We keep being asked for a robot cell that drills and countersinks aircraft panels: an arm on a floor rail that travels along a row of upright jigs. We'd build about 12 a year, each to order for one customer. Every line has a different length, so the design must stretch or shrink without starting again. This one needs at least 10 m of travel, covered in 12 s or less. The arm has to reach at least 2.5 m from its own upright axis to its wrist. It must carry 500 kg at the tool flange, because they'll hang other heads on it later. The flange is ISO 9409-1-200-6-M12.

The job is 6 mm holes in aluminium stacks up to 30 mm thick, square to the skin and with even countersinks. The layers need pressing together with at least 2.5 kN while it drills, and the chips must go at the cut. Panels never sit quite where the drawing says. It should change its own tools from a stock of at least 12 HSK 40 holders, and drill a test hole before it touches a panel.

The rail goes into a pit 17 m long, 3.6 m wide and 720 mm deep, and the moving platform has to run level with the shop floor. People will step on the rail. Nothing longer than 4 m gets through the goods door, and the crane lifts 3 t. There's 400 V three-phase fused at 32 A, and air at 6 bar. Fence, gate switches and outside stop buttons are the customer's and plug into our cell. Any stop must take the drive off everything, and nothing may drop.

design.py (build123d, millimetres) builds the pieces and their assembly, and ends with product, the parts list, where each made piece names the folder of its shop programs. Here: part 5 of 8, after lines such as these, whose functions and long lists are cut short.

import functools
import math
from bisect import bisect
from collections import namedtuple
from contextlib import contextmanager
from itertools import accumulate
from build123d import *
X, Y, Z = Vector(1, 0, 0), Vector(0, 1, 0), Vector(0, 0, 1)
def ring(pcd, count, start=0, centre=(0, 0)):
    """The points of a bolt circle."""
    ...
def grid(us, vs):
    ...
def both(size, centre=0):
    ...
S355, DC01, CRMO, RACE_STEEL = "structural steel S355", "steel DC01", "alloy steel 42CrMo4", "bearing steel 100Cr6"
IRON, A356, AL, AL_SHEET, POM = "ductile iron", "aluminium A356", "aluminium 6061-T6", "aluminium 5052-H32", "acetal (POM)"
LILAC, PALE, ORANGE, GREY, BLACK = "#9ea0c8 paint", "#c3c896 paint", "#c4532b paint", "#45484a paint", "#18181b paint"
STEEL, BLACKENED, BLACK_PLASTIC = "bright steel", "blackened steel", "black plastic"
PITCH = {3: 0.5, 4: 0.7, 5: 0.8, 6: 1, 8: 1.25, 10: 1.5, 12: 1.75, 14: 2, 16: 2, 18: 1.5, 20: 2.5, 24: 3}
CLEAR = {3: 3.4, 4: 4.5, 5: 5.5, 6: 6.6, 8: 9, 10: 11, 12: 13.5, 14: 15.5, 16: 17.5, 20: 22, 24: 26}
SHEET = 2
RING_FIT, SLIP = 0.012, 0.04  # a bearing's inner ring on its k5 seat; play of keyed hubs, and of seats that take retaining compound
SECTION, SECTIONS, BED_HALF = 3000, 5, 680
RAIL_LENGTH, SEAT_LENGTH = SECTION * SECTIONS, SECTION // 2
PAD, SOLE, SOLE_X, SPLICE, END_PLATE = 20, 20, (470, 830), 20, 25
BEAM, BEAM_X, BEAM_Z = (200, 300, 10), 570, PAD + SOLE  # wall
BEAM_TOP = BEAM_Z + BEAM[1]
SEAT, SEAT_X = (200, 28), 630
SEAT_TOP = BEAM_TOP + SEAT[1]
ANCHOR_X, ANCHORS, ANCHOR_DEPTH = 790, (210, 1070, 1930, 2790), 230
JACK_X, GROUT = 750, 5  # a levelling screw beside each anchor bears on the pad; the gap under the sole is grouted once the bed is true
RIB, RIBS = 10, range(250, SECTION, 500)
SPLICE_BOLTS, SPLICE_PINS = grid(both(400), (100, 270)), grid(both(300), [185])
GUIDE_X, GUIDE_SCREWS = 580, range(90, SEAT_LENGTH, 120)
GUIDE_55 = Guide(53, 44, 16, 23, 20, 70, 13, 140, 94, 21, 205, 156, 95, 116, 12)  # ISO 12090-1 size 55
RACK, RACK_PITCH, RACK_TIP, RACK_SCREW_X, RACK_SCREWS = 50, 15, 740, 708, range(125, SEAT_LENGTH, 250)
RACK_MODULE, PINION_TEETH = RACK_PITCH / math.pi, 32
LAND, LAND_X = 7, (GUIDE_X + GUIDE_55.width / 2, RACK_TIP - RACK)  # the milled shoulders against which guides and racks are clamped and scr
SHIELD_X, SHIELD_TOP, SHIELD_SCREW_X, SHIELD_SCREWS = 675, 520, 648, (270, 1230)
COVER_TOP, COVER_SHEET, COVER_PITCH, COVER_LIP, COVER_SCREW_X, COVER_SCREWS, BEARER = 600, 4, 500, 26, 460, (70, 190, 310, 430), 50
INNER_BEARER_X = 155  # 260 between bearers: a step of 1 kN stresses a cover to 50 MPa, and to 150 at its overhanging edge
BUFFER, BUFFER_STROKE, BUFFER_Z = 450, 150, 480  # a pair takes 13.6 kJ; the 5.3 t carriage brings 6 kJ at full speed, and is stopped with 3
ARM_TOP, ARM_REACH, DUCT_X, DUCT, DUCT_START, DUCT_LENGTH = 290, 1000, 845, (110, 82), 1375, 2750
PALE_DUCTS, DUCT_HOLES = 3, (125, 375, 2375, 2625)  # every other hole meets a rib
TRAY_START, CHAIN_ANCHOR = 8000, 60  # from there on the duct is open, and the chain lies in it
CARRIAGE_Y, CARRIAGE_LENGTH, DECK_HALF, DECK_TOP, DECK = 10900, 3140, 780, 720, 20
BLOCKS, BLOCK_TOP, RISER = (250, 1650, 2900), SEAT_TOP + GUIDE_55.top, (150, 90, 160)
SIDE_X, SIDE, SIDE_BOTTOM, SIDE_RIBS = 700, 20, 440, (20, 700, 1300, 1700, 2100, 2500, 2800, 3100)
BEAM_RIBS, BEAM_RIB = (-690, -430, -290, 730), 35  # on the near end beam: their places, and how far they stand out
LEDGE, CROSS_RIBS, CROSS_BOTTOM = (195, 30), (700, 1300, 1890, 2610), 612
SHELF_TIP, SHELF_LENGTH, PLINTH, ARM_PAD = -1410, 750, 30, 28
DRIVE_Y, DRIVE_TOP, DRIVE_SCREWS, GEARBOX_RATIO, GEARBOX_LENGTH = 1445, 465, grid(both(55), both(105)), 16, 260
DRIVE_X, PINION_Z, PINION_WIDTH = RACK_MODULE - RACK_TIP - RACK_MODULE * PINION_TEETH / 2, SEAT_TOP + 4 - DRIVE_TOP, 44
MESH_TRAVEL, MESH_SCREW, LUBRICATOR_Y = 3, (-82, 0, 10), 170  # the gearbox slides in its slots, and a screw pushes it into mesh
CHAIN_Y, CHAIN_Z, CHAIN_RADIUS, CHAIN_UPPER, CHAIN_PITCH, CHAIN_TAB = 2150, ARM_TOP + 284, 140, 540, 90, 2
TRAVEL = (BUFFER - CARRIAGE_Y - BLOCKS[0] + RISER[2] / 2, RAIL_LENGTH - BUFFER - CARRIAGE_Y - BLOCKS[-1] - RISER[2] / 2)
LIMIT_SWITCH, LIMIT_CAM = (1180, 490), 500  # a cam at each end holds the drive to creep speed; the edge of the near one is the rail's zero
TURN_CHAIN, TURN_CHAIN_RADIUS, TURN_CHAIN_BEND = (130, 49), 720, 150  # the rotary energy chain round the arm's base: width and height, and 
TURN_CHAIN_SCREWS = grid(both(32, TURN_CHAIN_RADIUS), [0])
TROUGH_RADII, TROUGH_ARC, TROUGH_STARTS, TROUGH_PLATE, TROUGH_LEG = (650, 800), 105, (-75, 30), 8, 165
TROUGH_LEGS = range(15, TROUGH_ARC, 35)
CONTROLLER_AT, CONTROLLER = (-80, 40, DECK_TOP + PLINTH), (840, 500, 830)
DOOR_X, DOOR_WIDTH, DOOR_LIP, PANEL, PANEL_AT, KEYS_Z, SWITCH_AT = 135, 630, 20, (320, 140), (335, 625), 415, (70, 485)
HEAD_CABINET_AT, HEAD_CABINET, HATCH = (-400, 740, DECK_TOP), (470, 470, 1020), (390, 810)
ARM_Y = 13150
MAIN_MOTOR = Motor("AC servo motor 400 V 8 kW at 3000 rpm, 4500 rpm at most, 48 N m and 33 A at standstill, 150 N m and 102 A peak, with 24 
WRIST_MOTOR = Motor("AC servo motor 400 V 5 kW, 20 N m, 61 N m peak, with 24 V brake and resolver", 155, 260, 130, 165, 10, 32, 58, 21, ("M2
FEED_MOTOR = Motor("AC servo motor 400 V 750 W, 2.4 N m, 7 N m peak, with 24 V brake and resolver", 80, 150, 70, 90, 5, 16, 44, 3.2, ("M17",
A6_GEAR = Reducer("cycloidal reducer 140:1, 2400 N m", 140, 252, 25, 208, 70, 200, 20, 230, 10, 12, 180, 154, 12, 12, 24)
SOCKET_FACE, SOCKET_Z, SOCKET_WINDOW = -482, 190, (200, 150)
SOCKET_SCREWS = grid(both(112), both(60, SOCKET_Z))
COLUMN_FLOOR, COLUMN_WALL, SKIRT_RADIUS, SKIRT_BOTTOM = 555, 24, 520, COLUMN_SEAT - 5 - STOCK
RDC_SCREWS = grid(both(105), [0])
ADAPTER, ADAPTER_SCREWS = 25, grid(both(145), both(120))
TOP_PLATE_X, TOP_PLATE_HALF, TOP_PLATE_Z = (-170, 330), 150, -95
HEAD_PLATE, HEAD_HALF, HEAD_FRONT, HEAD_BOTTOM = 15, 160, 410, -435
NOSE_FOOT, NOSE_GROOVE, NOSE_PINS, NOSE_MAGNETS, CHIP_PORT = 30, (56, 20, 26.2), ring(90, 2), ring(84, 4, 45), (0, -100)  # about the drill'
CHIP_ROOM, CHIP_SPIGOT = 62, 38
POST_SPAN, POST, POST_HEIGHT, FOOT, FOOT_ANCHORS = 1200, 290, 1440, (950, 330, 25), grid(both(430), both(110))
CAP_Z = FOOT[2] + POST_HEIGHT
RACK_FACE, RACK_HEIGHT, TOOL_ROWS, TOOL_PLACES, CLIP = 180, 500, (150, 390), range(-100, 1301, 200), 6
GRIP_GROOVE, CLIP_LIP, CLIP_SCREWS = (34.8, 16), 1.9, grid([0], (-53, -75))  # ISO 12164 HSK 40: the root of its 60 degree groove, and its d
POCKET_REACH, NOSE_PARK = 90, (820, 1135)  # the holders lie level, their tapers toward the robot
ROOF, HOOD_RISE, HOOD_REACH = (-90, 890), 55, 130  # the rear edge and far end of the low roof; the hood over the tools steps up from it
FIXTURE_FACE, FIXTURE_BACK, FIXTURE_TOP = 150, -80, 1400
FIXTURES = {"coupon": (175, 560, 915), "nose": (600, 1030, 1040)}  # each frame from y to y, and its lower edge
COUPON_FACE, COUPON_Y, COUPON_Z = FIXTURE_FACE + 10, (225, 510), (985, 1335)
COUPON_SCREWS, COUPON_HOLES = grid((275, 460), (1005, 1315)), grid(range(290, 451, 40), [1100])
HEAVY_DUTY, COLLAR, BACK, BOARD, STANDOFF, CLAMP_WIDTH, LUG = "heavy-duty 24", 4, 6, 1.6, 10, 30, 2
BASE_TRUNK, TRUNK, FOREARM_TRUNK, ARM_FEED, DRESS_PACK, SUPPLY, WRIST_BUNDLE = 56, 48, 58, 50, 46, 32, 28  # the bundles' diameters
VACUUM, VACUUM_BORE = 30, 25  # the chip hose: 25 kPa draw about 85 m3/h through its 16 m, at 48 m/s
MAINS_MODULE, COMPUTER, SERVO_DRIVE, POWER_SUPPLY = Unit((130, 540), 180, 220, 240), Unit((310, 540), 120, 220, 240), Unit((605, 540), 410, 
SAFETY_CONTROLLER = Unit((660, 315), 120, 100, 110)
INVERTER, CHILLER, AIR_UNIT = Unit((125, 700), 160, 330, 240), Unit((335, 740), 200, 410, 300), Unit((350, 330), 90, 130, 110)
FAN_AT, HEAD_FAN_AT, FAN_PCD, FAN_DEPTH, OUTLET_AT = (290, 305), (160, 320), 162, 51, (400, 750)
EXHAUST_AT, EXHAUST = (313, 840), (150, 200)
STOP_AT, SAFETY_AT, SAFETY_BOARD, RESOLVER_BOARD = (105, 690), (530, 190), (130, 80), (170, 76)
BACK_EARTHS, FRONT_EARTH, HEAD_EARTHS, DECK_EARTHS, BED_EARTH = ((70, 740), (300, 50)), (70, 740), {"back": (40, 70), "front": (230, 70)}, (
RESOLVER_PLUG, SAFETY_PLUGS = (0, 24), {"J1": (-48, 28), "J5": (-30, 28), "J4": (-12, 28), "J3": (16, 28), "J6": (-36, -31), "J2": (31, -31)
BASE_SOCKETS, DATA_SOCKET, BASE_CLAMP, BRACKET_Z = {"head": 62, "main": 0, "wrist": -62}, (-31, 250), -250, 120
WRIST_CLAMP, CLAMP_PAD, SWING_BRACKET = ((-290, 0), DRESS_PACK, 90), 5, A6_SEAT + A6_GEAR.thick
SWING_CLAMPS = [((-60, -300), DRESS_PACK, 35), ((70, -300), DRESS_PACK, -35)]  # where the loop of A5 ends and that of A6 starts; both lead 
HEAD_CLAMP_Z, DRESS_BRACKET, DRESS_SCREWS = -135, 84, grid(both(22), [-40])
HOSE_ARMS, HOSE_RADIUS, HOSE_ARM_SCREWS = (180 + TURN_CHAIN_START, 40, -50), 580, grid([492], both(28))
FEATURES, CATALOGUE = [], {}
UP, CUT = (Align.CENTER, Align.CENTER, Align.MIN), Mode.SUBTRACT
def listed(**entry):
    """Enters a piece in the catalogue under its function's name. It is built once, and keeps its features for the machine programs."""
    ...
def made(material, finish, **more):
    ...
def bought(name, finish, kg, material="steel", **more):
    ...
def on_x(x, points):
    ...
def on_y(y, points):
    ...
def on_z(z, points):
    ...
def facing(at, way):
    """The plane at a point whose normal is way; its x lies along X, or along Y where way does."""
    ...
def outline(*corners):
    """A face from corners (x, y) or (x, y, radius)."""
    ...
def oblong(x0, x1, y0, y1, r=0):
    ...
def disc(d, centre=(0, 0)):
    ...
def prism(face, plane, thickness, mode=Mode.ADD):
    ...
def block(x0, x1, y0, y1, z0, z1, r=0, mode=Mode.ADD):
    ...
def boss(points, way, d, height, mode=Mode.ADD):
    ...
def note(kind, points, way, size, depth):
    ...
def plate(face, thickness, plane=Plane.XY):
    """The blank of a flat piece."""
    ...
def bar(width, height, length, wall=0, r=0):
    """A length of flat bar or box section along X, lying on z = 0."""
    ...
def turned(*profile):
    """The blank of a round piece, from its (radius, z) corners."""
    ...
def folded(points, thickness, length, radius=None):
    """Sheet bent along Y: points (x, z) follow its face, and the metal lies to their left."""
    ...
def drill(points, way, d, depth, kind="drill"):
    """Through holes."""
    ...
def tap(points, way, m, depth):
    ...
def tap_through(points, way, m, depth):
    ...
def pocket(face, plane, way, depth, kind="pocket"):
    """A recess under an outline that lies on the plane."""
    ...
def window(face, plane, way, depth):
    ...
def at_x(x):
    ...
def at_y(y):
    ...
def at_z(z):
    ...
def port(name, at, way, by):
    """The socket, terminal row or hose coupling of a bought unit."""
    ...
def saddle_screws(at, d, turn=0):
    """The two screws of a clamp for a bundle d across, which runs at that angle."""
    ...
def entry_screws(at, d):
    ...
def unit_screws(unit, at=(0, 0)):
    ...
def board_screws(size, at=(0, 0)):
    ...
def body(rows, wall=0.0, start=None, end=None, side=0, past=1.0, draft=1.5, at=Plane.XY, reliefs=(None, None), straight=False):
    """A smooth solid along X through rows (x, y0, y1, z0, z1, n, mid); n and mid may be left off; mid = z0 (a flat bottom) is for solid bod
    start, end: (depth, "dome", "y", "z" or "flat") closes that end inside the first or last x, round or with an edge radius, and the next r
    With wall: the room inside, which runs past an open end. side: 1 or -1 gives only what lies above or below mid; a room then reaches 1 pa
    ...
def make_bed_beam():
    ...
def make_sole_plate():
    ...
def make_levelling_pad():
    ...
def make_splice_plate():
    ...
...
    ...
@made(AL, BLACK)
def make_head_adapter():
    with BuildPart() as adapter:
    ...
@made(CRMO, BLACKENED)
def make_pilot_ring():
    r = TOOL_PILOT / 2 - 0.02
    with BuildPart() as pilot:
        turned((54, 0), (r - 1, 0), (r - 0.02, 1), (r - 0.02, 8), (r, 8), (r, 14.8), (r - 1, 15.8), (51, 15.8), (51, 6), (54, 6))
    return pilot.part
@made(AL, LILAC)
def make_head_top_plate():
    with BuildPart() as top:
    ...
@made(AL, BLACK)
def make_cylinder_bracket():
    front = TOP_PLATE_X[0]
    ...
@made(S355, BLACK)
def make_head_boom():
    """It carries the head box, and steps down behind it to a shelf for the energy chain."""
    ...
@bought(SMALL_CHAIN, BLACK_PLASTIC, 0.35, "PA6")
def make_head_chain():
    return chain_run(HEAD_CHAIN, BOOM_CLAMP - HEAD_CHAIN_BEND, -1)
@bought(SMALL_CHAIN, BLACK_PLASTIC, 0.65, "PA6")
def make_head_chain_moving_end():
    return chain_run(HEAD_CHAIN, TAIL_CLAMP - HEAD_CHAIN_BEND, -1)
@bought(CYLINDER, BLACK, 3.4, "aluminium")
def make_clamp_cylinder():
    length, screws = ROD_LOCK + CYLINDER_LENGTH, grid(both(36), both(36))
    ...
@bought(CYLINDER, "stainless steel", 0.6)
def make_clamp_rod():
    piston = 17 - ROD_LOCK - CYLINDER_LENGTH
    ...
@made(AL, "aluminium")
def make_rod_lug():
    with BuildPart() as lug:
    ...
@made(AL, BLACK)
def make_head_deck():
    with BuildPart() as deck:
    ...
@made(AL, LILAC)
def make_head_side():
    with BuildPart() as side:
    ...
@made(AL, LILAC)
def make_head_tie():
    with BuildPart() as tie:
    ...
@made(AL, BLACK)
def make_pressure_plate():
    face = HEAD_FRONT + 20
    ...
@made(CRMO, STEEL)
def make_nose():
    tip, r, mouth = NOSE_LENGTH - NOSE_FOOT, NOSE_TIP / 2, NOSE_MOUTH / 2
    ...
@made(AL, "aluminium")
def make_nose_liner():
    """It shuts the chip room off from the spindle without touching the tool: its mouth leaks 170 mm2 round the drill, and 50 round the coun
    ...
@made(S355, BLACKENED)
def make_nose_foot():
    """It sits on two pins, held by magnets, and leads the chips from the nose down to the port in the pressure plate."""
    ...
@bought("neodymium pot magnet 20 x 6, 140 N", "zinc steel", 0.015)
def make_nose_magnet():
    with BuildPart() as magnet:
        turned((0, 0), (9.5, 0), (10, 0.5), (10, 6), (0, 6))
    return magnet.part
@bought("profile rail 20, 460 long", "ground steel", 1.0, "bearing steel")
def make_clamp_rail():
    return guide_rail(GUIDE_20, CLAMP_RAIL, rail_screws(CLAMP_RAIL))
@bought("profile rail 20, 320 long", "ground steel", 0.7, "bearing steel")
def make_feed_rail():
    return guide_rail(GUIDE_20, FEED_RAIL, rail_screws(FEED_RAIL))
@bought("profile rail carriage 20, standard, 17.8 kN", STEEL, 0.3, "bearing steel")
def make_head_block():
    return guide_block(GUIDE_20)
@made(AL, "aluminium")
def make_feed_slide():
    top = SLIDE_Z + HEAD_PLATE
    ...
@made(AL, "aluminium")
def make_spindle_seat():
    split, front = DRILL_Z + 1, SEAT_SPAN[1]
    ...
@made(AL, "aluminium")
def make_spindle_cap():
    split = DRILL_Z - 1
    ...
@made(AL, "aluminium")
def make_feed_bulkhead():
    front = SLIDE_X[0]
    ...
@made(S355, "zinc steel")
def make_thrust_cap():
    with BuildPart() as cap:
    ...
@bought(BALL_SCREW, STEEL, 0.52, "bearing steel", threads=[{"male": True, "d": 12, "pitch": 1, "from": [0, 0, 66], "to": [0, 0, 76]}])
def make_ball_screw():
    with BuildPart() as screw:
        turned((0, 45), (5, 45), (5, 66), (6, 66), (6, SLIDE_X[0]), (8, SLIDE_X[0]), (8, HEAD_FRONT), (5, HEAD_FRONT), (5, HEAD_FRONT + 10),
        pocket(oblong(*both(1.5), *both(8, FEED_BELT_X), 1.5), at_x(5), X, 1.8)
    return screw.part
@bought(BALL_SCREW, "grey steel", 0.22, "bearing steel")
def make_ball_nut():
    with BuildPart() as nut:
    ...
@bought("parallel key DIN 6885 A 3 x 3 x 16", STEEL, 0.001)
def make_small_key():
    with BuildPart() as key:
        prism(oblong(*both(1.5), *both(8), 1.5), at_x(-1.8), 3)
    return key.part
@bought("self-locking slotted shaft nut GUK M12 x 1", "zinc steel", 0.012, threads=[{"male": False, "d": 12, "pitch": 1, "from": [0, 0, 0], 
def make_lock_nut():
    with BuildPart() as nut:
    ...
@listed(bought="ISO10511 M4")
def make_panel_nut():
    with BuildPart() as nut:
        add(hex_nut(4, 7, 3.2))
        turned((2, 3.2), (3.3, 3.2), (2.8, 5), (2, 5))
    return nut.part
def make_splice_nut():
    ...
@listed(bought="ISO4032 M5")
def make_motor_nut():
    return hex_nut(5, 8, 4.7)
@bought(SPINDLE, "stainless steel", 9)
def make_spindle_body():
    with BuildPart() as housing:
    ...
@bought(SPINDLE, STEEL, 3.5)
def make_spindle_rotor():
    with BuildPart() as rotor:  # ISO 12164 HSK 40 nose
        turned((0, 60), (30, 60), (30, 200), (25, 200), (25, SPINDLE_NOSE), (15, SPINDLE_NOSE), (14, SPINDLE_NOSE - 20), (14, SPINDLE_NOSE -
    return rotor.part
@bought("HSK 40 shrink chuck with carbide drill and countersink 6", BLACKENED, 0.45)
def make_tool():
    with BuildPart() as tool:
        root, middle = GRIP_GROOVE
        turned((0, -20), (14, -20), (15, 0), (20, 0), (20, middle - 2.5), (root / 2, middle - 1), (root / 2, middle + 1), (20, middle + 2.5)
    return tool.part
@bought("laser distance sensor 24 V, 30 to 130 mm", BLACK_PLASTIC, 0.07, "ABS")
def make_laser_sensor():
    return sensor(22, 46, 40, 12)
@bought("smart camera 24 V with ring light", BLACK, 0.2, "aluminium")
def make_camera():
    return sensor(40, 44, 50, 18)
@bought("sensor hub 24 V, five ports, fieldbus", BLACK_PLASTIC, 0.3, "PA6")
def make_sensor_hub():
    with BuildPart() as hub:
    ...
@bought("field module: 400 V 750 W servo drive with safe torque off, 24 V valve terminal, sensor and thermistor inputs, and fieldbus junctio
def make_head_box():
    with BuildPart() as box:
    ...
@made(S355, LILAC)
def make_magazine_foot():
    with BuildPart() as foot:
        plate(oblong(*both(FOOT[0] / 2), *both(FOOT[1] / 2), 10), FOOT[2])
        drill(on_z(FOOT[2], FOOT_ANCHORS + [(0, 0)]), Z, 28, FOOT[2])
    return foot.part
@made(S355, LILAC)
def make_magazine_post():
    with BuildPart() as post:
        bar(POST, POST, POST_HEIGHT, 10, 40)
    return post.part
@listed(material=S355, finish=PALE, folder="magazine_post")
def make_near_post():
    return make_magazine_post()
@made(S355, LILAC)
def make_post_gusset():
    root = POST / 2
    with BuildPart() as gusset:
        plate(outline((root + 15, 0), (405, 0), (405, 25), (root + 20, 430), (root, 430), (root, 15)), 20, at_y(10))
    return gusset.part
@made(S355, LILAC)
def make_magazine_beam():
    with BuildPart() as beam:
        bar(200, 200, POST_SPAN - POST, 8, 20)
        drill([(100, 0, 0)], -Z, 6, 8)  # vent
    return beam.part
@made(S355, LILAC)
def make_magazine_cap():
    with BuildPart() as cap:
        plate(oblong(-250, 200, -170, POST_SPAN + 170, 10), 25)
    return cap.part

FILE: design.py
@made(S355, LILAC)
def make_rack_brace():
    back = RACK_FACE - 20
    with BuildPart() as brace:
        plate(outline((-190, 0), (back, 0), (back, RACK_HEIGHT), (back - 50, RACK_HEIGHT), (-190, 30)), 20, at_y(10))
    return brace.part


@made(S355, BLACK)
def make_tool_board():
    with BuildPart() as board:
        plate(oblong(-150, POST_SPAN + 150, 0, RACK_HEIGHT), 20, at_x(RACK_FACE - 20))
        tap(on_z(RACK_HEIGHT, grid([RACK_FACE - 10], (0, POST_SPAN / 2, POST_SPAN))), Z, 8, 16)
    return board.part


@made(S355, BLACK)
def make_clip_bar():
    with BuildPart() as rail:
        bar(120, 60, POST_SPAN + 300, 6, 12)
    return rail.part


@made(S355, BLACK)
def make_clip_bar_end():
    with BuildPart() as cap:
        plate(oblong(*both(57), *both(27), 9), 3)
    return cap.part


@bought("large washer ISO7093 M6, 18 x 1.6", "zinc steel", 0.003)
def make_clip_washer():
    with BuildPart() as washer:
        turned((3.2, 0), (9, 0), (9, 1.6), (3.2, 1.6))
    return washer.part


def pocket_place(at=(0, 0, 0)):
    """The back of a fork: z along the tool toward the robot, y toward the fork's mouth."""
    return along(at, X)


@made(S355, BLACK)
def make_clip_post():
    """It holds a fork out far enough for the head's sensors to pass beside it."""
    seat = Plane(pocket_place())
    low, high = (seat.from_local_coords((0, y)) for y in (-88, -40))
    with BuildPart() as post:
        plate(outline((-POCKET_REACH, -88), (low.X, low.Z), (high.X, high.Z), (-POCKET_REACH, -52)), 20, at_y(10))
        tap([seat.from_local_coords(p) for p in CLIP_SCREWS], seat.z_dir, 6, 15)
    return post.part


@made(POM, BLACK_PLASTIC)
def make_tool_clip():
    """A fork whose lips spring into the holder's groove, behind a step for its flange; the holder's axis is the origin."""
    right = [(14, -86, 4), (28, -50, 8), (25, -36, 8), (25, 16, 1), (19, 16), (16.2, 6.5)]
    with BuildPart() as clip:
        plate((outline(*right, *((-c[0], *c[1:]) for c in right[::-1])) - disc(GRIP_GROOVE[0] + 0.1) - [oblong(*both(2.5, x), -38, -6, 2.4) for x in both(13.5)]).faces().sort_by(SortBy.AREA)[-1], CLIP)
        drill(on_z(CLIP, CLIP_SCREWS), Z, CLEAR[6], CLIP)
        pocket(oblong(*both(20.1), -20.1, 45, 20), at_z(CLIP), Z, CLIP - CLIP_LIP)
    return clip.part


@made(S355, BLACKENED)
def make_nose_fork():
    half = NOSE_GROOVE[0] / 2 + 0.3
    right = [(14, -86, 4), (42, -36, 8), (42, 24, 3), (half + 4, 24), (half, 14), (half, -half, half - 0.2)]
    with BuildPart() as fork:
        plate(outline(*right, *((-c[0], *c[1:]) for c in right[::-1])), CLIP)
        drill(on_z(CLIP, CLIP_SCREWS), Z, CLEAR[6], CLIP)
    return fork.part


@made(S355, BLACK)
def make_magazine_roof():
    with BuildPart() as roof:
        plate(oblong(ROOF[0], RACK_FACE - 35, -170, ROOF[1], 10), 10, at_z(RACK_HEIGHT))
    return roof.part


@made(DC01, BLACK)
def make_magazine_hood():
    front = RACK_FACE + HOOD_REACH
    with BuildPart() as hood:
        folded([(front, HOOD_RISE - 25), (front, HOOD_RISE), (RACK_FACE + 15, HOOD_RISE), (RACK_FACE + 15, 3), (RACK_FACE - 30, 3)], 3, POST_SPAN + 340)
        drill(on_z(3, grid([RACK_FACE - 10], (170, 170 + POST_SPAN / 2, 170 + POST_SPAN))), Z, CLEAR[8], 3)
    return hood.part


def fixture_frame(name, *opening):
    near, far, bottom = FIXTURES[name]
    plate(oblong(near, far, bottom, FIXTURE_TOP, 10), 20, at_x(FIXTURE_FACE - 20))
    window(oblong(*opening, 15), at_x(FIXTURE_FACE), X, 20)


def fixture_cheek(name):
    """It reaches back from a frame, round the front and underside of the upper beam."""
    front, bottom, beam = FIXTURE_FACE - 20, FIXTURES[name][2], CAP_Z - 200
    with BuildPart() as cheek_:
        plate(outline((FIXTURE_BACK, bottom, 10), (front, bottom), (front, FIXTURE_TOP), (100, FIXTURE_TOP), (100, beam, 5), (FIXTURE_BACK, beam)), RIB, at_y(RIB / 2))
    return cheek_.part


@made(S355, LILAC)
def make_coupon_frame():
    with BuildPart() as frame:
        fixture_frame("coupon", COUPON_Y[0] + 30, COUPON_Y[1] - 30, COUPON_Z[0] + 45, COUPON_Z[1] - 45)
        tap_through(on_x(FIXTURE_FACE, COUPON_SCREWS), X, 8, 20)
    return frame.part


@made(S355, LILAC)
def make_nose_frame():
    with BuildPart() as frame:
        fixture_frame("nose", *both(130, NOSE_PARK[0]), NOSE_PARK[1] - 35, FIXTURE_TOP - 60)
    return frame.part


@made(S355, LILAC)
def make_coupon_cheek():
    return fixture_cheek("coupon")


@made(S355, LILAC)
def make_nose_cheek():
    return fixture_cheek("nose")


@made(S355, GREY)
def make_coupon_clamp():
    with BuildPart() as clamp:
        plate(oblong(*both(40), *both(20), 6), 25, at_x(COUPON_FACE))
        drill([(COUPON_FACE + 25, 0, 0)], X, CLEAR[8], 25)
    return clamp.part


@made(AL, "aluminium")
def make_test_coupon():
    with BuildPart() as coupon:
        plate(oblong(*COUPON_Y, *COUPON_Z, 5), COUPON_FACE - FIXTURE_FACE, at_x(FIXTURE_FACE))
        drill(on_x(COUPON_FACE, COUPON_SCREWS), X, CLEAR[8], COUPON_FACE - FIXTURE_FACE)
        drill(on_x(COUPON_FACE, COUPON_HOLES), X, CLEAR[6], COUPON_FACE - FIXTURE_FACE)
    return coupon.part


# ---------------------------------------------------------------- screws

SCREW_KINDS = {"Screw": "ISO4762", "Button screw": "ISO7380", "Bolt": "ISO4017", "Set screw": "ISO4026"}

@functools.cache
def fastener(kind, m, length):
    """The catalogue's entry for a standard screw."""
    def make_screw():
        shank = [(0, -length), (m / 2, -length), (m / 2, 0)]
        head = {3: 5.5, 4: 7, 5: 8.5, 6: 10, 8: 13, 10: 16}.get(m, 1.5 * m) / 2
        with BuildPart() as screw:
            if kind == "Screw":
                turned(*shank, (head, 0), (head, m), (0, m))
            elif kind == "Button screw":
                turned(*shank, (0.875 * m, 0), (0.875 * m, 0.2 * m), (0.45 * m, 0.55 * m), (0, 0.55 * m))
            else:
                turned(*shank, (0, 0))
            if kind == "Bolt":
                prism(outline(*ring(1.732 * m, 6)), Plane.XY, 0.625 * m)
            else:
                top = {"Screw": m, "Button screw": 0.55 * m, "Set screw": 0}[kind]
                prism(outline(*ring((0.92 if kind == "Screw" else 0.6) * m, 6)), at_z(top - 0.4 * m), 0.4 * m, CUT)
        return screw.part
    make = listed(bought=f"{SCREW_KINDS[kind]} M{m}x{length}")(make_screw)
    make.title = f"{kind} M{m}x{length}"
    CATALOGUE[make.title] = CATALOGUE.pop("Screw")
    return make


# ---------------------------------------------------------------- electrics

def titled(title, make):
    """Enters one size of a bought family under its own name."""
    CATALOGUE[title] = CATALOGUE.pop(make.title)
    make.title = title
    return make


def saddle_height(d):
    return (d + 16) // 5 * 5


@functools.cache
def saddle_clamp(d):
    @bought(f"two-piece cable clamp with elastomer liner, for {d} mm", BLACK_PLASTIC, d / 400, "PA6")
    def make_clamp():
        height = saddle_height(d)
        with BuildPart() as clamp:
            block(*both(CLAMP_WIDTH / 2), *both(d / 2 + 18), 0, height, 4)
            drill([(CLAMP_WIDTH / 2, 0, height / 2)], X, d, CLAMP_WIDTH)
            drill(on_z(height, saddle_screws((0, 0), d)), Z, CLEAR[6], height)
            note("grip", [(0, 0, height / 2)], X, d, CLAMP_WIDTH)
        return clamp.part
    return titled(f"Cable clamp {d} mm", make_clamp)


@functools.cache
def cable_entry(d):
    @bought(f"split flanged cable gland with strain relief, for {d} mm", BLACK_PLASTIC, d / 400, "PA6")
    def make_entry():
        screws = entry_screws((0, 0), d)
        neck = min(d / 2 + 7, screws[0][1] - 6)
        with BuildPart() as gland:
            turned((d / 2, 0), (screws[0][1] + 9, 0), (screws[0][1] + 9, 8), (neck, 8), (neck, CLAMP_WIDTH), (d / 2, CLAMP_WIDTH))
            drill(on_z(8, screws), Z, CLEAR[6], 8)
            note("grip", [(0, 0, CLAMP_WIDTH / 2)], Z, d, CLAMP_WIDTH)
        return gland.part
    return titled(f"Cable gland {d} mm", make_entry)


@bought(f"two-piece hose clamp with threaded cover, for {VACUUM} mm", BLACK_PLASTIC, 0.08, "PA6")
def make_hose_clamp():
    height, screws = saddle_height(VACUUM), saddle_screws((0, 0), VACUUM)
    with BuildPart() as clamp:
        block(*both(CLAMP_WIDTH / 2), *both(VACUUM / 2 + 18), 0, height, 4)
        drill([(CLAMP_WIDTH / 2, 0, height / 2)], X, VACUUM, CLAMP_WIDTH)
        drill(on_z(0, screws), -Z, CLEAR[6], height - 12)
        tap_through(on_z(height, screws), Z, 6, 12)
        note("grip", [(0, 0, height / 2)], X, VACUUM, CLAMP_WIDTH)
    return clamp.part


@bought("self-adhesive stand-off cable clip for 6.5 mm", BLACK_PLASTIC, 0.003, "PA6")
def make_cable_clip():
    with BuildPart() as clip:
        block(*both(12), *both(12), 0, 2, 3)
        block(*both(6), *both(6), 2, 26)
        drill([(6, 0, 20)], X, 6.5, 12)
        note("grip", [(0, 0, 20)], X, 6.5, 12)
    return clip.part


def wall_unit(unit, modules, **ports):
    """A unit on a cabinet's wall; z points off the wall. A port is its place along the unit, its distance from the wall (on the front, its height), its side and its plug."""
    pitch = unit.width / modules
    with BuildPart() as case:
        block(*both(unit.width / 2), *both(unit.height / 2 + 22), 0, 3)
        for x in ((k + 0.5) * pitch - unit.width / 2 for k in range(modules)):
            block(*both(pitch / 2 - 1, x), *both(unit.height / 2), 3, unit.depth)
            with Locations(*((x, y, unit.depth) for y in range(-42, 43, 12))):
                Box(pitch - 24, 5, 6, mode=CUT)
        drill(on_z(3, unit_screws(unit)), Z, CLEAR[5], 3)
        for name, (x, z, way, by) in ports.items():
            port(name, (x, z, unit.depth) if way is Z else Vector(x, 0, z) + way * (unit.height / 2), way, by)
    return case.part


@bought("mains module 400 V 32 A: line filter, five circuit breakers, motor starter, and two 12 A contactors in series, with 24 V coils and mirror contacts, ahead of the extractor's and the chiller's breakers", "light grey plastic", 7, "PA6")
def make_mains_module():
    return wall_unit(MAINS_MODULE, 3, inlet=(0, 80, Z, "ferrule"), earth=(-60, 90, Y, "ferrule"), drive=(60, 80, Z, "ferrule"), inverter=(-66, 150, -Y, "ferrule"), chiller=(-22, 150, -Y, "ferrule"),
                     extractor=(22, 150, -Y, "ferrule"), supply=(66, 130, -Y, "ferrule"), contactors=(0, 75, -Y, "pluggable 5.08 6"))


@bought("servo drive 400 V, seven axes: 3 x 40 A with 110 A peak and 4 x 16 A with 40 A peak, with brake outputs, safe torque off, and safely limited speed and position", "dark grey paint", 38, "aluminium")
def make_servo_drive():
    return wall_unit(SERVO_DRIVE, 3, mains=(-137, 80, Z, "ferrule"), bus=(-137, 215, Y, "RJ45"), power=(-185, 130, -Y, "M23 6"), resolver=(-145, 130, -Y, "M23 6"), logic=(-85, 190, -Y, "pluggable 5.08 6"),
                     main=(15, 190, -Y, HEAVY_DUTY), wrist=(155, 190, -Y, HEAVY_DUTY), data=(85, 190, -Y, "M12 4"), limit=(-185, 204, -Y, "M12 4"))


@bought("fanless robot control computer 24 V 36 W, with the panel that it feeds", "light grey paint", 4, "aluminium")
def make_computer():
    return wall_unit(COMPUTER, 1, drive=(35, 215, Y, "RJ45"), panel=(-25, 215, Y, "RJ45"), power=(35, 215, -Y, "pluggable 5.08 2"), head=(-40, 215, -Y, "RJ45"), network=(0, 215, -Y, "RJ45"))


@bought("power supply 400 V to 24 V 10 A, fused", "aluminium", 1.1, "aluminium")
def make_power_supply():
    return wall_unit(POWER_SUPPLY, 1, mains=(-22, 95, Y, "ferrule"), out=(22, 95, Y, "pluggable 5.08 2"))


@bought("safety controller 24 V 5 W, PL e: two-channel stop, gate and enabling inputs with test pulses, mode input, monitored reset, relay and contactor feedback, six safe outputs", "yellow plastic", 0.6, "PA6")
def make_safety_controller():
    return wall_unit(SAFETY_CONTROLLER, 2, relays=(-30, 95, -Y, "pluggable 5.08 8"), plant=(30, 95, -Y, "pluggable 3.81 12"), button=(-30, 60, Y, "pluggable 5.08 4"), contactors=(30, 35, Y, "pluggable 5.08 6"))


@bought("spindle inverter 400 V 5.5 kW with safe torque off, looped through to its head and valve plugs, a cooling interlock, and mains and 24 V outlets", "dark grey paint", 7, "aluminium")
def make_spindle_inverter():
    return wall_unit(INVERTER, 1, mains=(-45, 100, -Y, "ferrule"), bus=(0, 100, -Y, "RJ45"), fan=(50, 100, -Y, "pluggable 5.08 2"), head=(0, 205, -Y, HEAVY_DUTY),
                     safety=(-60, 150, -Y, "pluggable 5.08 4"), valve=(60, 160, -Y, "M12 4"), cooling=(62, 215, -Y, "M12 4"))


@bought("oil chiller 400 V 1.2 kW with 4 bar pump, flow switch, and condenser fan with exhaust duct", "light grey paint", 26)
def make_oil_chiller():
    at, mouth = Vector(EXHAUST_AT) - Vector(CHILLER.at), HEAD_CABINET[1] - BACK + DOOR_LIP - SHEET - 2
    unit = wall_unit(CHILLER, 1, mains=(30, 275, -Y, "ferrule"), flow=(-70, 260, -Y, "fitting"), back=(-30, 260, -Y, "fitting"), switch=(-50, 215, -Y, "M12 4"))
    with BuildPart() as chiller:  # its duct ends at the door's upper louvres
        add(unit)
        for wall, mode in ((0, Mode.ADD), (SHEET, CUT)):
            block(*both(EXHAUST[0] / 2 - wall, at.X), *both(EXHAUST[1] / 2 - wall, at.Y), CHILLER.depth, mouth, 4, mode)
    return chiller.part


@bought("air filter and regulator, 6 bar, with two-channel dump valve 24 V 2 W", "aluminium", 2.2, "aluminium")
def make_air_unit():
    return wall_unit(AIR_UNIT, 1, inlet=(-22, 75, -Y, "fitting"), out=(22, 90, -Y, "fitting"), valve=(0, 55, Z, "M12 4"))


@bought("axial fan 172 x 51 with filter mat, 24 V 12 W, 350 m3/h", BLACK_PLASTIC, 0.8, "PBT-GF30")
def make_fan():
    with BuildPart() as fan:
        turned((74, 0), (86, 0), (86, FAN_DEPTH), (74, FAN_DEPTH))
        boss([(0, 0, 0)], Z, 64, FAN_DEPTH - 2)
        with PolarLocations(0, 3, 0, 180):
            Box(152, 5, 4, align=UP)
        drill(on_z(FAN_DEPTH, ring(FAN_PCD, 4, 45)), Z, CLEAR[4], FAN_DEPTH)
        port("lead", (85, 0, 30), X, "mould")
    return fan.part


def panel_thread(male, z0, z1):
    return [{"male": male, "d": 22, "pitch": 1.5, "from": [0, 0, z0], "to": [0, 0, z1]}]


HANDLE = "lever handle for main switch, with detents, 22 mm mounting"


@bought(HANDLE, BLACK_PLASTIC, 0.04, "PA6", threads=panel_thread(True, 0, -17))
def make_handle_base():
    with BuildPart() as base:
        turned((0, -17), (11, -17), (11, 0), (34, 0), (34, 10), (16, 12), (5.05, 12), (5.05, 6.05), (8.05, 6.05), (8.05, 2), (0, 2))
    return base.part


@bought(HANDLE, BLACK_PLASTIC, 0.05, "PA6")
def make_switch_handle():
    with BuildPart() as handle:
        turned((0, 2.05), (8, 2.05), (8, 6), (5, 6), (5, 12), (16, 12), (16, 26), (0, 26))
        block(-45, 125, *both(11), 26, 42, 6)
    return handle.part


@bought("main switch 400 V 40 A, three poles, with earth terminal", "light grey plastic", 0.25, "PA6", threads=panel_thread(False, -BACK, -20))
def make_main_switch():
    with BuildPart() as switch:
        block(*both(32), *both(36), -80, -BACK, 4)
        boss([(0, 0, 0)], -Z, 22, 20, CUT)
        port("inlet", (0, -36, -58), -Y, "ferrule")
        port("out", (0, 36, -58), Y, "ferrule")
    return switch.part


@bought("mushroom head 40 for emergency stop, twist release", "red plastic", 0.04, "PA6", threads=panel_thread(True, 0, -17))
def make_stop_button():
    with BuildPart() as button:
        turned((0, -17), (11, -17), (11, 0), (15, 0), (15, 18), (20, 18), (20, 28), (14, 33), (0, 33))
    return button.part


@bought("contact block for emergency stop, 2 NC, 24 V", BLACK_PLASTIC, 0.04, "PA6", threads=panel_thread(False, -BACK, -20))
def make_stop_contacts():
    with BuildPart() as contacts:
        block(*both(16), *both(20), -48, -BACK, 3)
        boss([(0, 0, 0)], -Z, 22, 20, CUT)
        port("contacts", (0, 0, -48), -Z, "pluggable 5.08 4")
    return contacts.part


@bought("touch panel 320 x 140, powered over its network cable, 12 W", LILAC, 1.3, "aluminium")
def make_operator_panel():
    with BuildPart() as panel:
        block(*both(PANEL[0] / 2), *both(PANEL[1] / 2), 0, 4, 4)
        block(*both(PANEL[0] / 2 - 24), *both(PANEL[1] / 2 - 14), -36, 0, 3)
        block(*both(PANEL[0] / 2 - 20), *both(PANEL[1] / 2 - 12), 3, 4, mode=CUT)
        drill(on_z(4, grid(both(PANEL[0] / 2 - 10), both(50))), Z, CLEAR[4], 4)
        port("network", (-110, 35, -36), -Z, "RJ45")
        for k, x in enumerate(both(70)):
            port(f"keys {k + 1}", (x, -40, -36), -Z, "USB-C")
    return panel.part


@bought("panel keypad, five keys, USB", BLACK_PLASTIC, 0.12, "ABS")
def make_key_strip():
    with BuildPart() as keys:
        block(*both(82), *both(18), 0, 4, 4)
        block(*both(54), *both(11), -24, 0, 3)
        for x in range(-48, 49, 24):
            block(*both(9, x), *both(10), 4, 8)
        drill(on_z(4, grid(both(70), [0])), Z, CLEAR[4], 4)
        port("lead", (0, 0, -24), -Z, "mould")
    return keys.part


@bought("threaded spacer M3 x 10, male-female", "brass", 0.002, "brass", threads=[{"male": male, "d": 3, "pitch": 0.5, "from": [0, 0, z], "to": [0, 0, z - 6]} for male, z in ((True, 0), (False, STANDOFF))])
def make_standoff():
    with BuildPart() as spacer:
        prism(outline(*ring(6.35, 6)), Plane.XY, STANDOFF)
        boss([(0, 0, 0)], -Z, 3, 6)
        boss([(0, 0, STANDOFF)], -Z, 3, 6, CUT)
    return spacer.part


def bare_board(size, *holes):
    with BuildPart() as board:
        plate(oblong(*both(size[0] / 2), *both(size[1] / 2)), BOARD)
        drill(on_z(BOARD, [*board_screws(size), *holes]), Z, 3.2, BOARD)
    return board.part


@made("FR4", "green")
def make_safety_board():
    return bare_board(SAFETY_BOARD)


@made("FR4", "green")
def make_resolver_board():
    return bare_board(RESOLVER_BOARD, *ring(47.1, 2, 0, RESOLVER_PLUG))  # D-sub shell size B


RESOLVER_BOX, RESOLVER_LEDGE = (230, 100, 30), 12


@made(AL, BLACK)
def make_resolver_box():
    (length, width, height), (x, y) = RESOLVER_BOX, (side / 2 + 3 for side in RESOLVER_BOARD)
    with BuildPart() as box:
        plate(oblong(*both(length / 2), *both(width / 2), 8), height)
        pocket(oblong(*both(x), *both(y), 7), at_z(height), Z, height - RESOLVER_LEDGE)
        pocket(oblong(*both(x - 12), *both(y), 7), at_z(RESOLVER_LEDGE), Z, 6)
        tap(on_z(RESOLVER_LEDGE, board_screws(RESOLVER_BOARD)), Z, 3, 7)
        drill(on_z(height, RDC_SCREWS), Z, CLEAR[6], height)
    return box.part


@made(AL_SHEET, BLACK)
def make_resolver_lid():
    with BuildPart() as lid:
        plate(oblong(*both(RESOLVER_BOX[0] / 2), *both(RESOLVER_BOX[1] / 2), 8), 3)
        window(oblong(*both(40), *both(10, RESOLVER_PLUG[1]), 3), at_z(3), Z, 3)
        drill(on_z(3, RDC_SCREWS), Z, CLEAR[6], 3)
    return lid.part


def socket_screws():
    return grid(BASE_SOCKETS.values(), both(44, SOCKET_Z - 12))


@made(S355, GREY)
def make_socket_plate():
    face = SOCKET_FACE - 6
    with BuildPart() as panel:
        plate(oblong(*both(128), *both(92, SOCKET_Z), 8), 6, at_x(face))
        for y in BASE_SOCKETS.values():
            window(oblong(*both(18, y), *both(33, SOCKET_Z - 12), 3), at_x(face), -X, 6)
        drill(on_x(face, SOCKET_SCREWS), -X, CLEAR[8], 6)
        tap_through(on_x(face, socket_screws()), -X, 4, 6)
        tap_through(on_x(face, [DATA_SOCKET]), -X, 16, 6)
    return panel.part


@made(S355, GREY)
def make_cable_bracket():
    with BuildPart() as bracket:
        plate(oblong(SOCKET_FACE, BASE_CLAMP + 20, *both(50)), 8, at_z(BRACKET_Z))
        tap_through(on_z(BRACKET_Z + 8, saddle_screws((BASE_CLAMP, 0), BASE_TRUNK)), Z, 6, 8)
    return bracket.part


def swing_screws():
    return case_ring(A6_GEAR)[5:7]


@made(S355, BLACK)
def make_swing_bracket():
    """It shares two of the A6 reducer's screws, and reaches out past the cheek."""
    with BuildPart() as bracket:
        plate(outline((-96, 43), (-106, 16), (-106, -16), (-96, -43), (-135, -43, 20), (-268, -20, 8), (-268, 20, 8), (-135, 43, 20)), 10, at_x(SWING_BRACKET))
        drill(on_x(SWING_BRACKET + 10, swing_screws()), X, CLEAR[10], 10)
    return bracket.part


@made(S355, BLACK)
def make_swing_web():
    """It holds the dress pack beside the A5 axis, between the loops of A5 and A6."""
    with BuildPart() as web:
        plate(outline((SWING_BRACKET, -222), (-60, -222, 20), (-102, -268, 12), (-52, -346, 12), (62, -346, 12), (115, -268, 30), (SWING_BRACKET, -262)), 10, at_z(-5))
        tap_through(on_z(5, [p for clamp in SWING_CLAMPS for p in saddle_screws(*clamp)]), Z, 6, 10)
    return web.part


@made(S355, BLACK)
def make_dress_bracket():
    """It hangs from the top plate's side, and steps out round the sliding frame."""
    out = HEAD_HALF + HEAD_PLATE + 9
    with BuildPart() as bracket:
        folded([(TOP_PLATE_HALF, -ADAPTER - 2), (TOP_PLATE_HALF, -62), (out, TOP_PLATE_Z - 1), (out, HEAD_CLAMP_Z - 18)], 6, DRESS_BRACKET, 9)
        drill(on_x(TOP_PLATE_HALF + 6, [(DRESS_BRACKET / 2 + x, z) for x, z in DRESS_SCREWS]), X, CLEAR[8], 6)
        tap_through(on_x(out + 6, saddle_screws((DRESS_BRACKET / 2, HEAD_CLAMP_Z), DRESS_PACK, 90)), X, 6, 6)
    return bracket.part


@made(S355, BLACK)
def make_hose_arm():
    """Under the column's skirt: one drives the rotary chain, and two lead the chip hose on to the shoulder."""
    with BuildPart() as arm:
        plate(outline((470, -45, 8), (530, -45, 20), (TURN_CHAIN_RADIUS + 45, -22, 8), (TURN_CHAIN_RADIUS + 45, 22, 8), (530, 45, 20), (470, 45, 8)), 8, at_z(SKIRT_BOTTOM - 8))
        drill(on_z(SKIRT_BOTTOM, HOSE_ARM_SCREWS), Z, CLEAR[8], 8)
        tap_through(on_z(SKIRT_BOTTOM, saddle_screws((HOSE_RADIUS, 0), VACUUM, 90) + TURN_CHAIN_SCREWS), Z, 6, 8)
    return arm.part


@bought("modular heavy-duty panel socket 690 V 70 A for up to 16 mm2, coded, with data and hose inserts", "grey paint", 0.3, "aluminium")
def make_base_socket():
    with BuildPart() as socket:
        block(*both(50), *both(22), 0, 4, 4)
        block(*both(36), *both(21), 4, 20)
        block(*both(32), *both(17), -22, 0, 3)
        drill(on_z(4, grid(both(44), [0])), Z, CLEAR[4], 4)
        port("outside", (0, 0, 20), Z, HEAVY_DUTY)
        port("inside", (0, 0, -22), -Z, "mould")
    return socket.part


SCREW_IN = [{"male": True, "d": 16, "pitch": PITCH[16], "from": [0, 0, 0], "to": [0, 0, -6]}]


@bought("screw-in data socket, four poles, with lead", "nickel", 0.02, "brass", threads=SCREW_IN)
def make_data_socket():
    with BuildPart() as socket:
        boss([(0, 0, 0)], -Z, 16, 6)
        prism(outline(*ring(22, 6)), Plane.XY, 6)
        port("outside", (0, 0, 6), Z, "M12 4")
        port("inside", (0, 0, -6), -Z, "mould")
    return socket.part


@made(AL, "aluminium")
def make_vacuum_nipple():
    """A plain spigot, bonded into the pressure plate; the hose's cuff is pushed over it and clipped."""
    r, stem, bore_ = (CHIP_SPIGOT - SLIP) / 2, VACUUM / 2, VACUUM_BORE / 2
    with BuildPart() as nipple:
        turned((r - 3, -18), (r - 1, -18), (r, -17), (r, 0), (r + 3, 0), (r + 3, 5), (stem, 5), (stem, 38), (stem - 1, 40), (bore_, 40), (bore_, 0))
        note("port", [(0, 0, 40)], Z, ("hose", "fitting"), 0)
    return nipple.part


GAUGE, PROBE_STROKE = "length gauge 24 V with sprung plunger, 12 mm stroke, 8 mm shank", 12


@bought(GAUGE, "stainless steel", 0.055)
def make_depth_probe():
    with BuildPart() as probe:
        turned((0, -45), (7, -45), (7, 0), (3.98, 0), (3.98, 90), (2.03, 90), (2.03, 80), (3.03, 80), (3.03, 74 - PROBE_STROKE), (0, 74 - PROBE_STROKE))
        port("lead", (0, 0, -45), -Z, "mould")
    return probe.part


@bought(GAUGE, "stainless steel", 0.005)
def make_probe_plunger():
    """It meets the pressure plate 3 mm before the countersink starts to cut."""
    with BuildPart() as plunger:
        turned((0, 74), (3, 74), (3, 80), (2, 80), (2, 126), (0, 126))
    return plunger.part


# ---------------------------------------------------------------- placing, joining and order of assembly

PLACES, BODIES, JOINS, JOINTS, COUPLES, STOPS, DRIVES, ORDER, HARNESSES = {}, {"rail": []}, [], [], [], [], [], [], []
BENCHES, GLANDS, EARTHS = [ORDER], {}, {}
PLUGGED_FIRST = []  # units that get their plugs before anything is built round them; their cables hang loose until the harness is laid
HERE = Location()


def along(at, way, turn=0):
    return facing(at, way).location * Rot(0, 0, turn)


def copies(make):
    return [f"{make.title}-{k + 1}" for k in range(len(PLACES[make.title]))]


def join(kind, names, partners):
    JOINS.extend([name, partners[k % len(partners)], kind] for k, name in enumerate(names))


class Station:
    """Places copies on one body; places, points and ways are given in its frame."""

    def __init__(self, body, frame=HERE):
        self.body, self.frame = body, frame

    def at(self, place):
        return Station(self.body, self.frame * place)

    def point(self, at):
        return [round(v, 4) for v in (self.frame * Pos(at)).position]

    def local(self, point):
        return (self.frame.inverse() * Pos(point)).position

    def way(self, way):
        return [round(v, 9) for v in (self.frame * Pos(way)).position - self.frame.position]

    def joint(self, name, body, at=(0, 0, 0), axis=Z, kind="hinge", **more):
        """A new body that moves on this one."""
        JOINTS.append({"name": name, "type": kind, "on": self.body, "moves": body, "at": self.point(at), "axis": self.way(axis), **more})
        return Station(body, self.frame)

    def lay(self, make, *places):
        known = PLACES.setdefault(make.title, [])
        known += [self.frame * place for place in places or [HERE]]
        names = copies(make)[-max(len(places), 1):]
        BODIES.setdefault(self.body, []).extend(names)
        return names

    def step(self, names, way, travel, then=()):
        """then: further moves on the way out."""
        BENCHES[-1].append({"put": names, "path": [self.way(move) for move in (way * travel, *then)]} if then else {"put": names, "from": self.way(way), "travel": travel})
        return names

    def put(self, make, *places, way=Z, travel=400, then=(), **joins):
        names = self.step(self.lay(make, *places), way, travel, then)
        for kind, partners in joins.items():
            join(kind, names, partners)
        return names

    def screws(self, points, way, m, length, kind="Screw", then=()):
        return self.put(fastener(kind, m, length), *(along(p, way) for p in points), way=way, travel=length + 5, then=then)

    def earth_screw(self, name, at, way):
        """It holds nothing but a ring terminal, on a spot that is masked from paint."""
        EARTHS[name] = self.screws([Vector(at) + way * LUG], way, 6, 8)[0]

    def belt(self, make, place):
        names = self.lay(make, place)
        BENCHES[-1].append({"put": names, "in_place": "threaded"})
        return names[0]

    @contextmanager
    def aside(self, name, way, travel, then=()):
        """What is put inside this block is built aside, and then comes in as one."""
        BENCHES.append([])
        yield
        steps = BENCHES.pop()
        BENCHES[-1].append({"group": name, "steps": steps})
        self.step(["@" + name], way, travel, then)


def couple(follows, drive, between, **more):
    COUPLES.append({"follows": follows, "drive": drive, "between": between, **more})


def bed_section(floor, index):
    """One welded section; the left side is the right one, turned about its middle."""
    bed = floor.at(Pos(0, index * SECTION, 0))
    sides, beams = (bed, bed.at(Pos(0, SECTION, 0) * Rot(0, 0, 180))), []
    for side in sides:
        with side.aside(f"bed side {2 * index + len(beams) + 1}", Z, 700):
            sole = side.put(make_sole_plate, Pos(0, 0, PAD))
            beams += side.put(make_bed_beam, Pos(BEAM_X, SPLICE, BEAM_Z) * Rot(0, 0, 90), weld=sole)
            kinds = {}
            for y in RIBS:
                run = index * SECTION + y if side is bed else 0
                kinds.setdefault(make_tray_rib if run > TRAY_START else make_duct_rib if run else make_bed_rib, []).append(Pos(0, y, 0))
            for make, places in kinds.items():
                join("weld", side.put(make, *places, way=X, weld=beams[-1:]), sole)
            for y in (0, SEAT_LENGTH):
                side.put(make_guide_seat if side is bed else make_rack_seat, Pos(SEAT_X, y, BEAM_TOP) * Rot(0, 0, 90), weld=beams[-1:])
            side.put(fastener("Set screw", 20, 40), *(Pos(JACK_X, y, PAD - GROUT + 40) for y in ANCHORS), travel=45)
        if side is bed:
            walls = bed.put(make_bulkhead, Pos(0, SEAT_LENGTH + RIB / 2, 0), way=-X) + bed.put(make_splice_plate, Pos(0, SPLICE, 0), way=-Y) + bed.put(make_splice_plate, Pos(0, SECTION, 0), way=Y)
        else:
            BENCHES[-1][-1]["from"] = side.way(X)
        join("weld", walls, beams[-1:])
    bearers = bed.put(make_cover_bearer, *(Pos(x, SPLICE, COVER_TOP - COVER_SHEET - BEARER) * Rot(0, 0, 90) for x in both(COVER_SCREW_X)))
    bearers = bearers + bed.put(make_inner_bearer, *(Pos(x, SPLICE / 2, COVER_TOP - COVER_SHEET - BEARER) * Rot(0, 0, 90) for x in both(INNER_BEARER_X)))
    for wall in walls:
        join("weld", bearers, [wall])
    return [floor.frame.inverse() * side.frame for side in sides]


def lay_bed(floor):
    sides, stations = [], [start + y for start in range(0, RAIL_LENGTH, SECTION) for y in ANCHORS]
    floor.put(make_levelling_pad, *(Pos(0, y, 0) * Rot(0, 0, turn) * Pos(ANCHOR_X, 0, 0) for turn in (0, 180) for y in stations))
    for index in range(SECTIONS):
        y = index * SECTION
        with floor.aside(f"bed section {index + 1}", Z, 800):
            sides += bed_section(floor, index)
        if index:
            floor.put(make_dowel_pin, *(along(p, Y) for p in on_y(y - SPLICE, SPLICE_PINS)), way=Y, travel=60, press=copies(make_splice_plate)[-2:-1])
            floor.screws(on_y(y + SPLICE, SPLICE_BOLTS), Y, 20, 65, "Bolt")
            floor.put(make_splice_nut, *(along(p, -Y) for p in on_y(y - SPLICE, SPLICE_BOLTS)), way=-Y, travel=40)
    floor.earth_screw("bed", (*BED_EARTH, BEAM_Z), Z)
    floor.put(make_floor_anchor, *(side * Pos(ANCHOR_X, y, BEAM_Z) for side in sides for y in ANCHORS), travel=700)
    jacks = [Pos(0, k * SECTION + (SPLICE / 2 if k < SECTIONS else -SPLICE / 2), 0) * Rot(0, 0, turn) for turn in (0, 180) for k in range(SECTIONS + 1)]
    feet = floor.put(make_outrigger_foot, *jacks)
    posts = floor.put(make_outrigger_post, *jacks, weld=feet)
    for y in both(85):
        join("weld", floor.put(make_outrigger_gusset, *(jack * Pos(0, y, 0) for jack in jacks), weld=feet), posts)
    floor.put(make_outrigger_anchor, *(jack * Pos(920, 0, PAD) for jack in jacks))
    for way, row in ((X, jacks[:SECTIONS + 1]), (-X, jacks[SECTIONS + 1:])):
        floor.screws([(jack * Pos(BED_HALF + 200, 0, 115)).position for jack in row], way, 20, 200, "Bolt")
    seats = [side * Pos(0, y, SEAT_TOP) * Rot(0, 0, 90) for side in sides for y in (0, SEAT_LENGTH)]
    racks = [seat for seat in seats if (seat * Pos(0, -SEAT_X, 0)).position.X < 0]
    floor.put(make_guide_rail, *(seat * Pos(0, -GUIDE_X, 0) for seat in seats[::2]))
    floor.put(make_guide_rail, *(seat * Pos(0, -GUIDE_X, 0) for seat in seats[1::2]))
    floor.screws([(seat * Pos(x, -GUIDE_X, GUIDE_55.height - GUIDE_55.sink)).position for seat in seats for x in GUIDE_SCREWS], Z, 14, 45)
    for half in (racks[::2], racks[1::2]):
        floor.put(make_rack, *(seat * Pos(0, -SEAT_X, 0) for seat in half))
    floor.screws([(seat * Pos(x, -RACK_SCREW_X, RACK - 13)).position for seat in racks for x in RACK_SCREWS], Z, 12, 55)
    starts = [CARRIAGE_Y + LIMIT_SWITCH[0] + end for end in (TRAVEL[0] - 20, TRAVEL[1] + 20 - LIMIT_CAM)]
    cams = {2 * int(y // SECTION) + 1: y for y in starts}  # each is welded to its shield before coating
    for k, side in enumerate(sides):
        if k in cams:
            with floor.aside(f"side shield {k + 1}", Z, 400):
                floor.put(make_limit_cam, along((-SHIELD_X, cams[k], LIMIT_SWITCH[1]), -X), way=-X, weld=floor.put(make_side_shield, side * Pos(0, 4, 0)))
        else:
            floor.put(make_side_shield, side * Pos(0, 4, 0))
    floor.screws([(seat * Pos(x, -SHIELD_SCREW_X, LAND + 3)).position for seat in seats for x in SHIELD_SCREWS], Z, 6, 12, "Button screw")


def close_bed(floor):
    """End plates and buffers, once the carriage is on."""
    ends = (floor, floor.at(Pos(0, RAIL_LENGTH, 0) * Rot(0, 0, 180)))
    for k, end in enumerate(ends):
        with end.aside(f"rail end {k + 1}", -Y, 300):
            posts = end.put(make_end_plate)
            end.put(make_buffer_post, *(Pos(x, 0, 0) for x in both(GUIDE_X)), weld=posts)
            end.put(make_end_buffer, *(along((x, 0, BUFFER_Z), Y) for x in both(GUIDE_X)), way=Y)
        end.screws(on_y(SPLICE, SPLICE_BOLTS), Y, 20, 45, "Bolt")


def cover_bed(floor):
    starts = range(0, RAIL_LENGTH, COVER_PITCH)
    covers = floor.put(make_rail_cover, *(Pos(0, y + 6, COVER_TOP) for y in starts))
    floor.screws(on_z(COVER_TOP, grid(both(COVER_SCREW_X), [y + v for y in starts for v in COVER_SCREWS])), Z, 6, 10, "Button screw")
    floor.put(make_seam_strip, *(Pos(0, y, COVER_TOP) for y in starts[3::3]), glue=covers[3::3])
    floor.put(make_end_strip, Pos(0, 0, COVER_TOP), Pos(0, RAIL_LENGTH, COVER_TOP) * Rot(0, 0, 180), glue=[covers[0], covers[-1]])
    ducts = range(DUCT_START, RAIL_LENGTH, DUCT_LENGTH)
    for make, starts in ((make_cable_duct, ducts[:PALE_DUCTS]), (make_chain_tray, ducts[PALE_DUCTS:])):
        for y in starts:
            floor.put(make, Pos(DUCT_X, y, ARM_TOP))
    floor.put(make_feed_box, Pos(DUCT_X, RIBS[1], ARM_TOP))
    spots = grid([DUCT_X - 30], [*RIBS[1:3], *(y + v for y in ducts for v in DUCT_HOLES if (y + v) % SECTION in RIBS)])
    floor.screws(on_z(ARM_TOP + SHEET, spots), Z, 5, 10, "Button screw")


def fit_motor(fixed, turning, motor, place, turn=0, sleeve=None):
    """A motor comes in along its shaft, which points along the place's z."""
    stator, rotor = MOTOR_PIECES[motor]
    seat = fixed.at(place)
    pair = seat.step(seat.lay(stator, Rot(0, 0, turn)) + turning.at(place).lay(rotor), -Z, 700)
    if sleeve:
        join("press", pair[1:], sleeve)  # a keyed transition fit, k6 in H7
        bolt_motor(seat, motor)
    return pair


def fit_plugged_motor(axis, column, rotor, place, sleeve):
    """A motor that lies deep in the column gets its plugs before it goes in."""
    with column.at(place).aside(f"{axis} motor", -Z, 700):
        stator, shaft = fit_motor(column, rotor, MAIN_MOTOR, place, 90)
        PLUGGED_FIRST.append(stator)
    join("press", [shaft], [sleeve])  # a keyed transition fit, k6 in H7
    bolt_motor(column.at(place), MAIN_MOTOR)
    return [stator, shaft]


def bolt_motor(seat, motor):
    seat.screws(on_z(-round(1.4 * motor.screw + 1), ring(motor.pcd, 4, 45)), -Z, motor.screw, {12: 35, 10: 30, 5: 35}[motor.screw])


MOTOR_PIECES = {MAIN_MOTOR: (make_main_motor_stator, make_main_motor_rotor), WRIST_MOTOR: (make_wrist_motor_stator, make_wrist_motor_rotor), FEED_MOTOR: (make_feed_motor_stator, make_feed_motor_rotor)}


def drive(joint, by, rated, peak, speed, **more):
    """rated is what the axis holds without end; at full speed a main motor gives half of that without end, and the rest as a peak."""
    DRIVES.append({"joint": joint, "by": by, "rated": rated, "peak": peak, "speed": speed, "brake": True, **more})

def lay_carriage(floor):
    car = floor.at(Pos(0, CARRIAGE_Y, 0)).joint("rail", "carriage", (GUIDE_X, BLOCKS[1], BLOCK_TOP), Y, "slide", range=list(TRAVEL))
    sides = (car, car.at(Pos(0, CARRIAGE_LENGTH, 0) * Rot(0, 0, 180)))
    ledge_z = BLOCK_TOP + RISER[1]
    with car.aside("carriage", Y, 4300):
        deck = car.put(make_deck)
        car.put(make_cross_rib, *(Pos(0, y, 0) for y in CROSS_RIBS), way=-Z, weld=deck)
        walls = car.put(make_carriage_side, *(Pos(x, 0, 0) for x in both(SIDE_X + SIDE / 2)), way=-Z, weld=deck)
        for turn, wall in zip((180, 0), walls):
            car.put(make_side_rib, *(Pos(0, y + 10, 0) * Rot(0, 0, turn) for y in SIDE_RIBS if turn == 0 or abs(y - DRIVE_Y) > 200), way=-Z, weld=[wall])
        beams = [side.put(make_end_beam, way=-Y, weld=deck)[0] for side in sides]
        for side, beam in zip(sides, beams):
            side.put(make_lifting_boss, *(along((x, 0, 685), -Y) for x in ((110, 565) if side is car else both(565))), way=-Y, weld=[beam])
        car.put(make_beam_rib, *(Pos(x, 0, 0) for x in BEAM_RIBS), way=-Y, weld=beams[:1])
        for x, wall in zip(both(1), walls):
            with car.aside("left ledge" if x < 0 else "right ledge", -Z, 400):
                ledge = car.put(make_carriage_ledge, Pos(x * (SIDE_X - LEDGE[0] / 2), SIDE, ledge_z) * Rot(0, 0, 90), weld=[wall])
                car.put(make_block_riser, *(Pos(x * GUIDE_X, y - RISER[2] / 2, ledge_z) * Rot(0, 0, 90) * Rot(180, 0, 0) for y in BLOCKS), way=-Z, weld=ledge)
        shelf = car.put(make_shelf, way=-X, weld=deck)
        brackets = car.put(make_shelf_bracket, Pos(0, 0, DECK_TOP + PLINTH), Pos(0, SIDE_RIBS[1], DECK_TOP - 10), way=-X, travel=800, weld=shelf)
        join("weld", brackets, [beams[0], "Side rib-2"])
        car.put(make_lifting_boss, along((-835, 0, 695), -Y), way=-Y, weld=brackets)
        car.put(make_plinth_bar, *(Pos(CONTROLLER_AT[0], CONTROLLER_AT[1] + y, DECK_TOP) for x, y in cabinet_bolts(CONTROLLER)[:2]), weld=deck)
        seat = car.at(Pos(0, ARM_Y - CARRIAGE_Y, DECK_TOP))
        seat.put(make_arm_pad, *(Rot(0, 0, turn - 90) * Pos(-130, 508, 0) for turn in (45, 135, 225, 315)), weld=deck)
        gearbox = car.at(Pos(DRIVE_X, DRIVE_Y, DRIVE_TOP))
        gearbox.put(make_mesh_lug, way=-X, weld=gearbox.put(make_drive_plate, way=-X, weld=walls[:1]))
        car.put(make_chain_bracket, Pos(0, CHAIN_Y, 0), way=X, weld=walls[1:])
        for start in TROUGH_STARTS:
            trough = seat.at(Rot(0, 0, start))
            legs = trough.put(make_trough_leg, *(Rot(0, 0, turn) * Pos(TURN_CHAIN_RADIUS + 30, 0, 0) * Rot(0, -90, 0) for turn in TROUGH_LEGS), weld=deck)
            arc = trough.put(make_trough_floor, Pos(0, 0, TROUGH_LEG))
            join("weld", legs, arc)
            trough.at(Rot(0, 0, TROUGH_ARC / 2)).put(make_trough_rim, Pos(0, 0, TROUGH_LEG) * Rot(90, 0, 0), way=X, weld=arc)
        centres = grid(both(GUIDE_X), BLOCKS)
        car.put(make_guide_block, *(Pos(x, y, SEAT_TOP) * Rot(0, 0, 90) for x, y in centres), way=-Z)
        car.screws(on_z(BLOCK_TOP - GUIDE_55.flange, [p for x, y in centres for p in grid(both(GUIDE_55.across / 2, x), both(GUIDE_55.along / 2, y))]), -Z, 12, 40)
    STOPS.extend({"joint": "rail", "at": at, "between": pair} for at, pair in zip(TRAVEL, (["Block riser-1", "End buffer-1"], ["Block riser-6", "End buffer-3"])))
    pinion, rotor, top = gearbox.joint("pinion", "pinion"), gearbox.joint("rail motor", "rail rotor"), along((0, 0, GEARBOX_LENGTH), -Z)
    gearbox.put(make_grease_brush, along((0, LUBRICATOR_Y, -25), -Z), way=-Z, travel=15, then=[-X * 200])
    case, shaft, sun = gearbox.step(gearbox.lay(make_gearbox_case) + pinion.lay(make_gearbox_output) + rotor.lay(make_gearbox_input, top), Z, 500)
    gearbox.screws(on_z(18, DRIVE_SCREWS), Z, 12, 40)
    wheel = pinion.put(make_pinion, Pos(0, 0, PINION_Z), way=-Z, travel=60)
    pinion.put(make_pin_washer, Pos(0, 0, PINION_Z - 6), way=-Z, travel=60)
    pinion.screws([(0, 0, PINION_Z - 6)], -Z, 12, 25)
    gearbox.screws([Vector(MESH_SCREW) - X * 35], -X, 10, 35)
    gearbox.put(make_lubricator, Pos(0, LUBRICATOR_Y, 0), travel=20, then=[-X * 200])
    car.put(make_limit_switch, along((-SIDE_X - SIDE, *LIMIT_SWITCH), -X), way=-X, travel=60)
    drive("rail", fit_motor(gearbox, rotor, WRIST_MOTOR, top, 180, [sun]), 3900, 12000, 1500)
    rack = min(zip(PLACES["Rack"], copies(make_rack)), key=lambda pair: abs(pair[0].position.Y - SEAT_LENGTH / 2 - CARRIAGE_Y - DRIVE_Y))[1]
    couple("pinion", "rail", [wheel[0], rack], ratio=-360 / (PINION_TEETH * RACK_PITCH), unit=True)
    couple("rail motor", "pinion", [sun, shaft], ratio=GEARBOX_RATIO, unit=True)
    return car
